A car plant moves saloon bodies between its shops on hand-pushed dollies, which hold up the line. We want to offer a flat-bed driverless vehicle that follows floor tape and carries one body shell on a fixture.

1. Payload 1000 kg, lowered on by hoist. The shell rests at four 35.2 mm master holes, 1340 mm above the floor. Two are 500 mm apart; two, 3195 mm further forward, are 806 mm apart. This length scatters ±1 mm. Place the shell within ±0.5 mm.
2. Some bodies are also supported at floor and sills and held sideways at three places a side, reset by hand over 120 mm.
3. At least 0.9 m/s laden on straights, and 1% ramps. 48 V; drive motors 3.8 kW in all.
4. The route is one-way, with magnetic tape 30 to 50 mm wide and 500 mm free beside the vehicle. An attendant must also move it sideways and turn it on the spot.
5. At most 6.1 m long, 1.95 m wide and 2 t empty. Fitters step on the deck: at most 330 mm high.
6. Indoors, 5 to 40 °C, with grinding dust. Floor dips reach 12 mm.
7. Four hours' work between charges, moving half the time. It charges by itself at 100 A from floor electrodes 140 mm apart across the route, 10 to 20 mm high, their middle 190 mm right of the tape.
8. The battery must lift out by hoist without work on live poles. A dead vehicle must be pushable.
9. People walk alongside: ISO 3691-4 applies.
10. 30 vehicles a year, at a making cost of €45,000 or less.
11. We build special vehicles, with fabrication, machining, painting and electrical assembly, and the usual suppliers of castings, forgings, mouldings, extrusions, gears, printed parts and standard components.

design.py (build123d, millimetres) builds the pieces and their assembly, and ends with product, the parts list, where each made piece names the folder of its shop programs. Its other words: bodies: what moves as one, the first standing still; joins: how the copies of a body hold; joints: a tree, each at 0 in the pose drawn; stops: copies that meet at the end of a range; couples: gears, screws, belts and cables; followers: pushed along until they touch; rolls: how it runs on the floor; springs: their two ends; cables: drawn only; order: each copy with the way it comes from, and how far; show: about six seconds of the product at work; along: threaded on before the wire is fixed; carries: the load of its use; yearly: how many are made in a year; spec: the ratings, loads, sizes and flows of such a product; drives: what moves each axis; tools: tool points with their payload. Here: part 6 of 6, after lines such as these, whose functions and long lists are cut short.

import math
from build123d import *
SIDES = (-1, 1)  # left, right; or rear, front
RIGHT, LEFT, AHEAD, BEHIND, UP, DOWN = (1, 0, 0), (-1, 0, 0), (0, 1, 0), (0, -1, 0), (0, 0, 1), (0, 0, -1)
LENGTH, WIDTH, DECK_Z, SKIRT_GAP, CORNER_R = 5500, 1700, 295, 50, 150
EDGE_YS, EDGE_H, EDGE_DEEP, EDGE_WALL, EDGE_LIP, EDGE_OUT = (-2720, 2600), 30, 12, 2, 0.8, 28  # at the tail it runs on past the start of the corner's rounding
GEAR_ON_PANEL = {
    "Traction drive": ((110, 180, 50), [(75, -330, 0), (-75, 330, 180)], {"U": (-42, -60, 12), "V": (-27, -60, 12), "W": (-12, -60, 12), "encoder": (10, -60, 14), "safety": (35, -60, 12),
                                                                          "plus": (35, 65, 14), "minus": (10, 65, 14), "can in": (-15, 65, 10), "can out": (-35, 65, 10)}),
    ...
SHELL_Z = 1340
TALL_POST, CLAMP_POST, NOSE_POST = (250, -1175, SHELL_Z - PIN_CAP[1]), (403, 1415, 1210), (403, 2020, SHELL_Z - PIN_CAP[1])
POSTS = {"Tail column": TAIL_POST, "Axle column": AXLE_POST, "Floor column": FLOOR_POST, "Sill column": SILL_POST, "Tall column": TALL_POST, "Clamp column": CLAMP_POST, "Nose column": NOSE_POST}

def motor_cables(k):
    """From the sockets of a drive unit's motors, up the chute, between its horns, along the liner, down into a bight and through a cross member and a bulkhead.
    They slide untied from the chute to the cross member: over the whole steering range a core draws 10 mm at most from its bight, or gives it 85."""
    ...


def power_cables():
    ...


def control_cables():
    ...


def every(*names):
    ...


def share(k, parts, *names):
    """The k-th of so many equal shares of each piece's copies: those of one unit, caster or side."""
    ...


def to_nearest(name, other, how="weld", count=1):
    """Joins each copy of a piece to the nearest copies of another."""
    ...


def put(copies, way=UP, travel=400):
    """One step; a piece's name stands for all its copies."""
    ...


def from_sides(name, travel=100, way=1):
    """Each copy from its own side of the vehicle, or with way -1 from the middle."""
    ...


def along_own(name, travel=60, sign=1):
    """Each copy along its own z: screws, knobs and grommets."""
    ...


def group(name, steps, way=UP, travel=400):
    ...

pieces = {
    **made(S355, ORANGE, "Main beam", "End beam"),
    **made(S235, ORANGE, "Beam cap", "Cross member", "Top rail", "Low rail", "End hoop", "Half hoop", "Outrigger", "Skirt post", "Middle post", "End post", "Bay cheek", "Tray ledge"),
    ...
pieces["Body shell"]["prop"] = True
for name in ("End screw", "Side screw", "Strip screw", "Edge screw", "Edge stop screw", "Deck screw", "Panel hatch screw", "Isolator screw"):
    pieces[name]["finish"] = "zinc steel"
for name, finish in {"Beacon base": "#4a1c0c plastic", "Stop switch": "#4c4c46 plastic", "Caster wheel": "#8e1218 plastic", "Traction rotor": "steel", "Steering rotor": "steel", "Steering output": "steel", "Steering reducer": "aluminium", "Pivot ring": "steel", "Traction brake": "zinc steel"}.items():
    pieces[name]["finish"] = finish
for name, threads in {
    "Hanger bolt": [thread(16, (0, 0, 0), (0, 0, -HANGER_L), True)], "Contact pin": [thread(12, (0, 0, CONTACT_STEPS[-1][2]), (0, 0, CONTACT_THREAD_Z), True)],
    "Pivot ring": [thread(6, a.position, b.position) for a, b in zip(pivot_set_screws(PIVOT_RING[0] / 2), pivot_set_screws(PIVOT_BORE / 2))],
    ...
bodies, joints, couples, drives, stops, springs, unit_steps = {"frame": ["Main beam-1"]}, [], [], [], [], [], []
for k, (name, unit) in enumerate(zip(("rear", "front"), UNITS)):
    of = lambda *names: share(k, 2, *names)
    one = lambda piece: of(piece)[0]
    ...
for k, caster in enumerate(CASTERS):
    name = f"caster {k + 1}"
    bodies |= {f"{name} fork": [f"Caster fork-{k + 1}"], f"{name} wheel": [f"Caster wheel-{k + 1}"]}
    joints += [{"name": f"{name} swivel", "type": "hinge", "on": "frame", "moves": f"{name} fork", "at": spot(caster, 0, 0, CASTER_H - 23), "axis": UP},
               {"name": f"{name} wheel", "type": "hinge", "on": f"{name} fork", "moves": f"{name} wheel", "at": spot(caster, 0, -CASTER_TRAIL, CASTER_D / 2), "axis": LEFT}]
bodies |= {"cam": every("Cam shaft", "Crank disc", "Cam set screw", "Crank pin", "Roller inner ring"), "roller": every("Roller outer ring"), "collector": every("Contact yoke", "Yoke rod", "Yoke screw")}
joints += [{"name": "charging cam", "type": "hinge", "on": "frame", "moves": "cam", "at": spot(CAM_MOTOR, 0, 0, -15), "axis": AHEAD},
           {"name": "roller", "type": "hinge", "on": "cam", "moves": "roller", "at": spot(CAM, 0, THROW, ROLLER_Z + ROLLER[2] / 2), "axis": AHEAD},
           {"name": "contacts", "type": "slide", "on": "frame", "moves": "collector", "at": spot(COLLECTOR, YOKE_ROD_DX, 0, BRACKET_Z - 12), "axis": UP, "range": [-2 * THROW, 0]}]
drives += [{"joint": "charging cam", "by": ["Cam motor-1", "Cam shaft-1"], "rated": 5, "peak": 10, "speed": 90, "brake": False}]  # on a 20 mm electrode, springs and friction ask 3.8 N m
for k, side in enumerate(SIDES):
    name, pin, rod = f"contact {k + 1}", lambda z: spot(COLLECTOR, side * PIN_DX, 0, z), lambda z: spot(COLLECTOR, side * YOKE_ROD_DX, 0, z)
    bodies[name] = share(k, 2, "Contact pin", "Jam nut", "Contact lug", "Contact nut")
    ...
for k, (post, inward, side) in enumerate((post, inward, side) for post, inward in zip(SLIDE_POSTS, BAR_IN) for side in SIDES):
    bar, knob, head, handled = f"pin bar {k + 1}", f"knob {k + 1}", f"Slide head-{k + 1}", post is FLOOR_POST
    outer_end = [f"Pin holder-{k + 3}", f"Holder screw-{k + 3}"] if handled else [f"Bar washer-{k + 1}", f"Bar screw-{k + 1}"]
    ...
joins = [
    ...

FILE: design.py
    *to_nearest("Foot dowel", "Post pad", "press"), *(join for name in ("Round pin", "Diamond pin", "Guide pin") for join in to_nearest(name, "Pin cap", "press")),
    *(["Body shell-1", copy, "rests"] for copy in every("Pin cap")),
]

frame_steps = [
    put("Main beam"), put(every("Cross member", "Rear bulkhead", "Front bulkhead")), *(put([f"End beam-{k + 1}"], (0, end, 0), 100) for k, end in enumerate(SIDES)), *from_sides("Beam cap"), put("Pivot pad"), put("Panel sill", DOWN), put("Panel ledge"),
    put("Seat pad"), put("Eye block"),
    *(put(share(k, 2, "Spring bracket"), (0, -end, 0), 150) for k, end in enumerate(SIDES)), put("Spring cup", DOWN, 150), put("Hatch ledge"),
    put("Caster pad"), put("Caster gusset", DOWN), put("Outrigger"), *from_sides("Top rail"), put("Skirt post", DOWN), put("Middle post", DOWN), put("Switch plate", DOWN), put("Low rail", DOWN), put(["End hoop-1", "End hoop-2"], DOWN),
    put("Bay cheek"), put("Tray ledge", DOWN, 100), put("Scanner shelf"), put("End post"), put("Half hoop"), put(["End hoop-3"])]
fixture_steps = [
    put("Base rail"), put(every("Base cross")[:7]), put("Tow block"), put("Stop dog", DOWN, 100), *from_sides("Shoe"), *along_own("Square cap"), put("Upright", UP, 600), put("Tall upright", UP, 800), put(["Base cross-8"]), put("Table rail"),
    put(every("Table cross")[:5]), put("Raised rail"), put(every("Table cross")[5:]), *along_own("Wide cap"), *from_sides("Front brace"), put("Sensor tab"), put("Post pad")]
post_steps = []
for n, (foot, name) in enumerate(zip(every("Post foot"), every(*POSTS))):
    tops = [a for a, b, _ in joins if b == name]
    post_steps += group(f"post {n + 1}", [put([foot]), put([name]), *(put([top], (SIDES[n % 2], 0, 0) if "gusset" in top else UP) for top in tops)], UP, 500)

product = {
    "name": "Flat-bed car body carrier AGV",
    "yearly": 30,
    "pieces": pieces,
    "bodies": bodies,
    "joins": joins,
    "joints": joints,
    "couples": couples,
    "stops": stops,
    "springs": springs,
    "followers": [{"joint": "contacts", "between": ["Contact yoke-1", "Roller outer ring-1"], "toward": 1}],
    "drives": drives,
    "tools": [{"on": "Body shell-1", "at": [0, (TALL_POST[1] + NOSE_POST[1]) / 2, SHELL_Z], "payload_kg": 1000}],  # midway between the four pin caps that carry it
    "rolls": {"along": AHEAD, "wheels": [["rear wheel", "Tyre-1"], ["front wheel", "Tyre-2"], *([f"caster {k + 1} wheel", f"Caster wheel-{k + 1}"] for k in range(4))]},
    "cables": [*motor_cables(0), *motor_cables(1), *power_cables(), *control_cables()],
    "order": [
        *frame_steps, *along_own("Conduit", 90), *along_own("Grommet", 30), put("Battery fuse", BEHIND, 80), put("Fuse screw", BEHIND, 80), put("Battery socket", BEHIND, 80), put("Battery socket screw", BEHIND, 80),
        *(put(share(k, 4, "Caster plate", "Caster fork", "Caster wheel"), DOWN, 260) for k in range(4)), put("Caster bolt", DOWN, 260),
        *unit_steps, *along_own("Pivot screw", 70), *along_own("Pivot set screw", 20), put("Hanger bolt", UP, 160),  # the bolts reach their threads with the springs free, and draw them up
        *group("collector", [put("Collector bracket"), put("Contact guide", DOWN, 60), put("Contact guide screw", UP, 160), put(every("Cam motor", "Cam shaft"), BEHIND, 80), put("Cam motor screw", AHEAD, 60)], BEHIND, 100),
        *along_own("Bracket screw"), *along_own("Bracket nut"),
        {"group": "cam", "steps": [put("Crank disc"), put("Crank pin", AHEAD, 40), put(every("Roller outer ring", "Roller inner ring"), AHEAD, 30), put("Cam set screw", DOWN, 40)]}, {"put": ["@cam"], "path": [[0, 25, 0], [0, 0, 150]]},
        put("Return spring", UP, 220), put("Yoke rod", DOWN, 200), {"put": ["Contact yoke-1"], "path": [[0, 50, 0], [0, 0, 150]]}, put("Yoke screw", UP, 140),
        *(step for k in range(2) for step in group(f"contact pin {k + 1}", [put([f"Contact pin-{k + 1}"]), put([f"Contact spring-{k + 1}"], UP, 100)], DOWN, 200)),
        *(put(name, UP, 120) for name in ("Jam nut", "Contact lug", "Contact nut")),
        *along_own("Sensor plate", 80), *along_own("Sensor plate screw"), *along_own("Sensor plate nut"), *along_own("Tape sensor"), *along_own("Tape sensor screw"), *along_own("Tag reader"), *along_own("Tag reader screw", 80), put("Scanner", BEHIND, 200), put("Scanner screw", DOWN, 80),
        *group("panel", [put("Electrical panel"), *(put(name, UP, 120) for name in (*GEAR_ON_PANEL, "Unit screw", "Standoff", "Interface board", "Board screw"))], UP, 200), put("Panel screw", UP, 200),
        *(step for name in ("Rear skirt", "Middle skirt", "Isolator skirt", "Button skirt", "Front skirt") for step in from_sides(name)),
        put("Rear corner", BEHIND), put("Sill", BEHIND, 80), put("Front corner", AHEAD), put("Nose panel", AHEAD, 60),
        *(step for name in ("End screw", "Side screw", "Skirt washer", "Skirt bolt", "Edge grommet", "Skirt button", "Pendant socket", "Button nut", "Charge socket", "Charge socket nut", "Isolator", "Isolator screw", "Isolator nut") for step in along_own(name, 80)),
        *from_sides("Rubbing strip"), *along_own("Strip screw"), *from_sides("Edge rail"), *along_own("Edge screw"), put("Corner block", BEHIND, 60), *from_sides("Edge stop"), *along_own("Edge stop screw"), *from_sides("Safety edge"),
        *group("panel hatch", [put("Panel hatch"), put("Hatch seal", DOWN, 20)], UP, 60),
        *(put(name, UP, 60) for name in ("Rear wing", "Left wing", "Right wing", "Front wing", "Tail plate", "Wheel hatch", "Middle hatch", "Nose plate", "Hatch pull", "Deck screw", "Panel hatch screw", "Aerial", "Deck plug")), put("Socket nut", DOWN, 280),
        *(put(share(k, 4, *names), UP, 100) for names in (("Beacon base", "Beacon dome"), ("Stop switch", "Stop button")) for k in range(4)), put("Beacon screw", DOWN, 280), put("Stop nut", DOWN, 280),
        *group("battery", [put("Battery tray"), *from_sides("Tray side"), put("Tray web"), put("Side packer"), put("Middle packer"), put("Cell", UP, 260), put("Cell probe", AHEAD, 30)], UP, 260),
        *(put(name, UP, 260) for name in ("Short link", "Long link", "Battery lug", "Pole screw", "Short cover", "Long cover", "Terminal cover")),
        put("Battery plug", LEFT, 50), put("Bay strip", UP, 60), put("Lifting eye", UP, 60),
        put("Seat", UP, 100), put("Seat screw", UP, 100), put("Buffer", UP, 100),
        *group("fixture", fixture_steps, UP, 100), *along_own("Shoe bolt"), put("Body sensor", UP, 100), put("Sensor nut", DOWN, 60), *post_steps, put("Foot bolt", UP, 60), put("Foot dowel", UP, 40), put("Slide head", UP, 100), put("Head screw", UP, 120),
        *from_sides("Slide bar", 240), put("Pin holder", AHEAD, 60), *(step for name in ("Holder screw", "Bar washer", "Bar screw") for step in along_own(name, 40)),
        *along_own("Clamp knob"), *along_own("Locating pin", 30), put(every("Round pin", "Diamond pin", "Guide pin"), UP, 40), put("Rest rod", UP, 60), put("Clamp lever", UP, 60), put("Body shell", UP, 200)],
    "show": [
        {"light": True, "seconds": 0.5}, {"move": {"roll": 1500}, "seconds": 1.5},
        {"move": {"charging cam": 180}, "seconds": 2},
        {"move": {"charging cam": 360, "rear steering": 110, "front steering": -110}, "seconds": 2}, {"move": {"rear steering": 0, "front steering": 0}, "seconds": 1.3},
        {"move": {"roll": 3000}, "seconds": 1.5}],
    "carries": [{"on": every("Pin cap"), "newtons": 9810}],
    "spec": {"grams": 1400000, "size": [LENGTH, WIDTH + 2 * EDGE_OUT, None], "volts": 48, "watts": 3800},
}
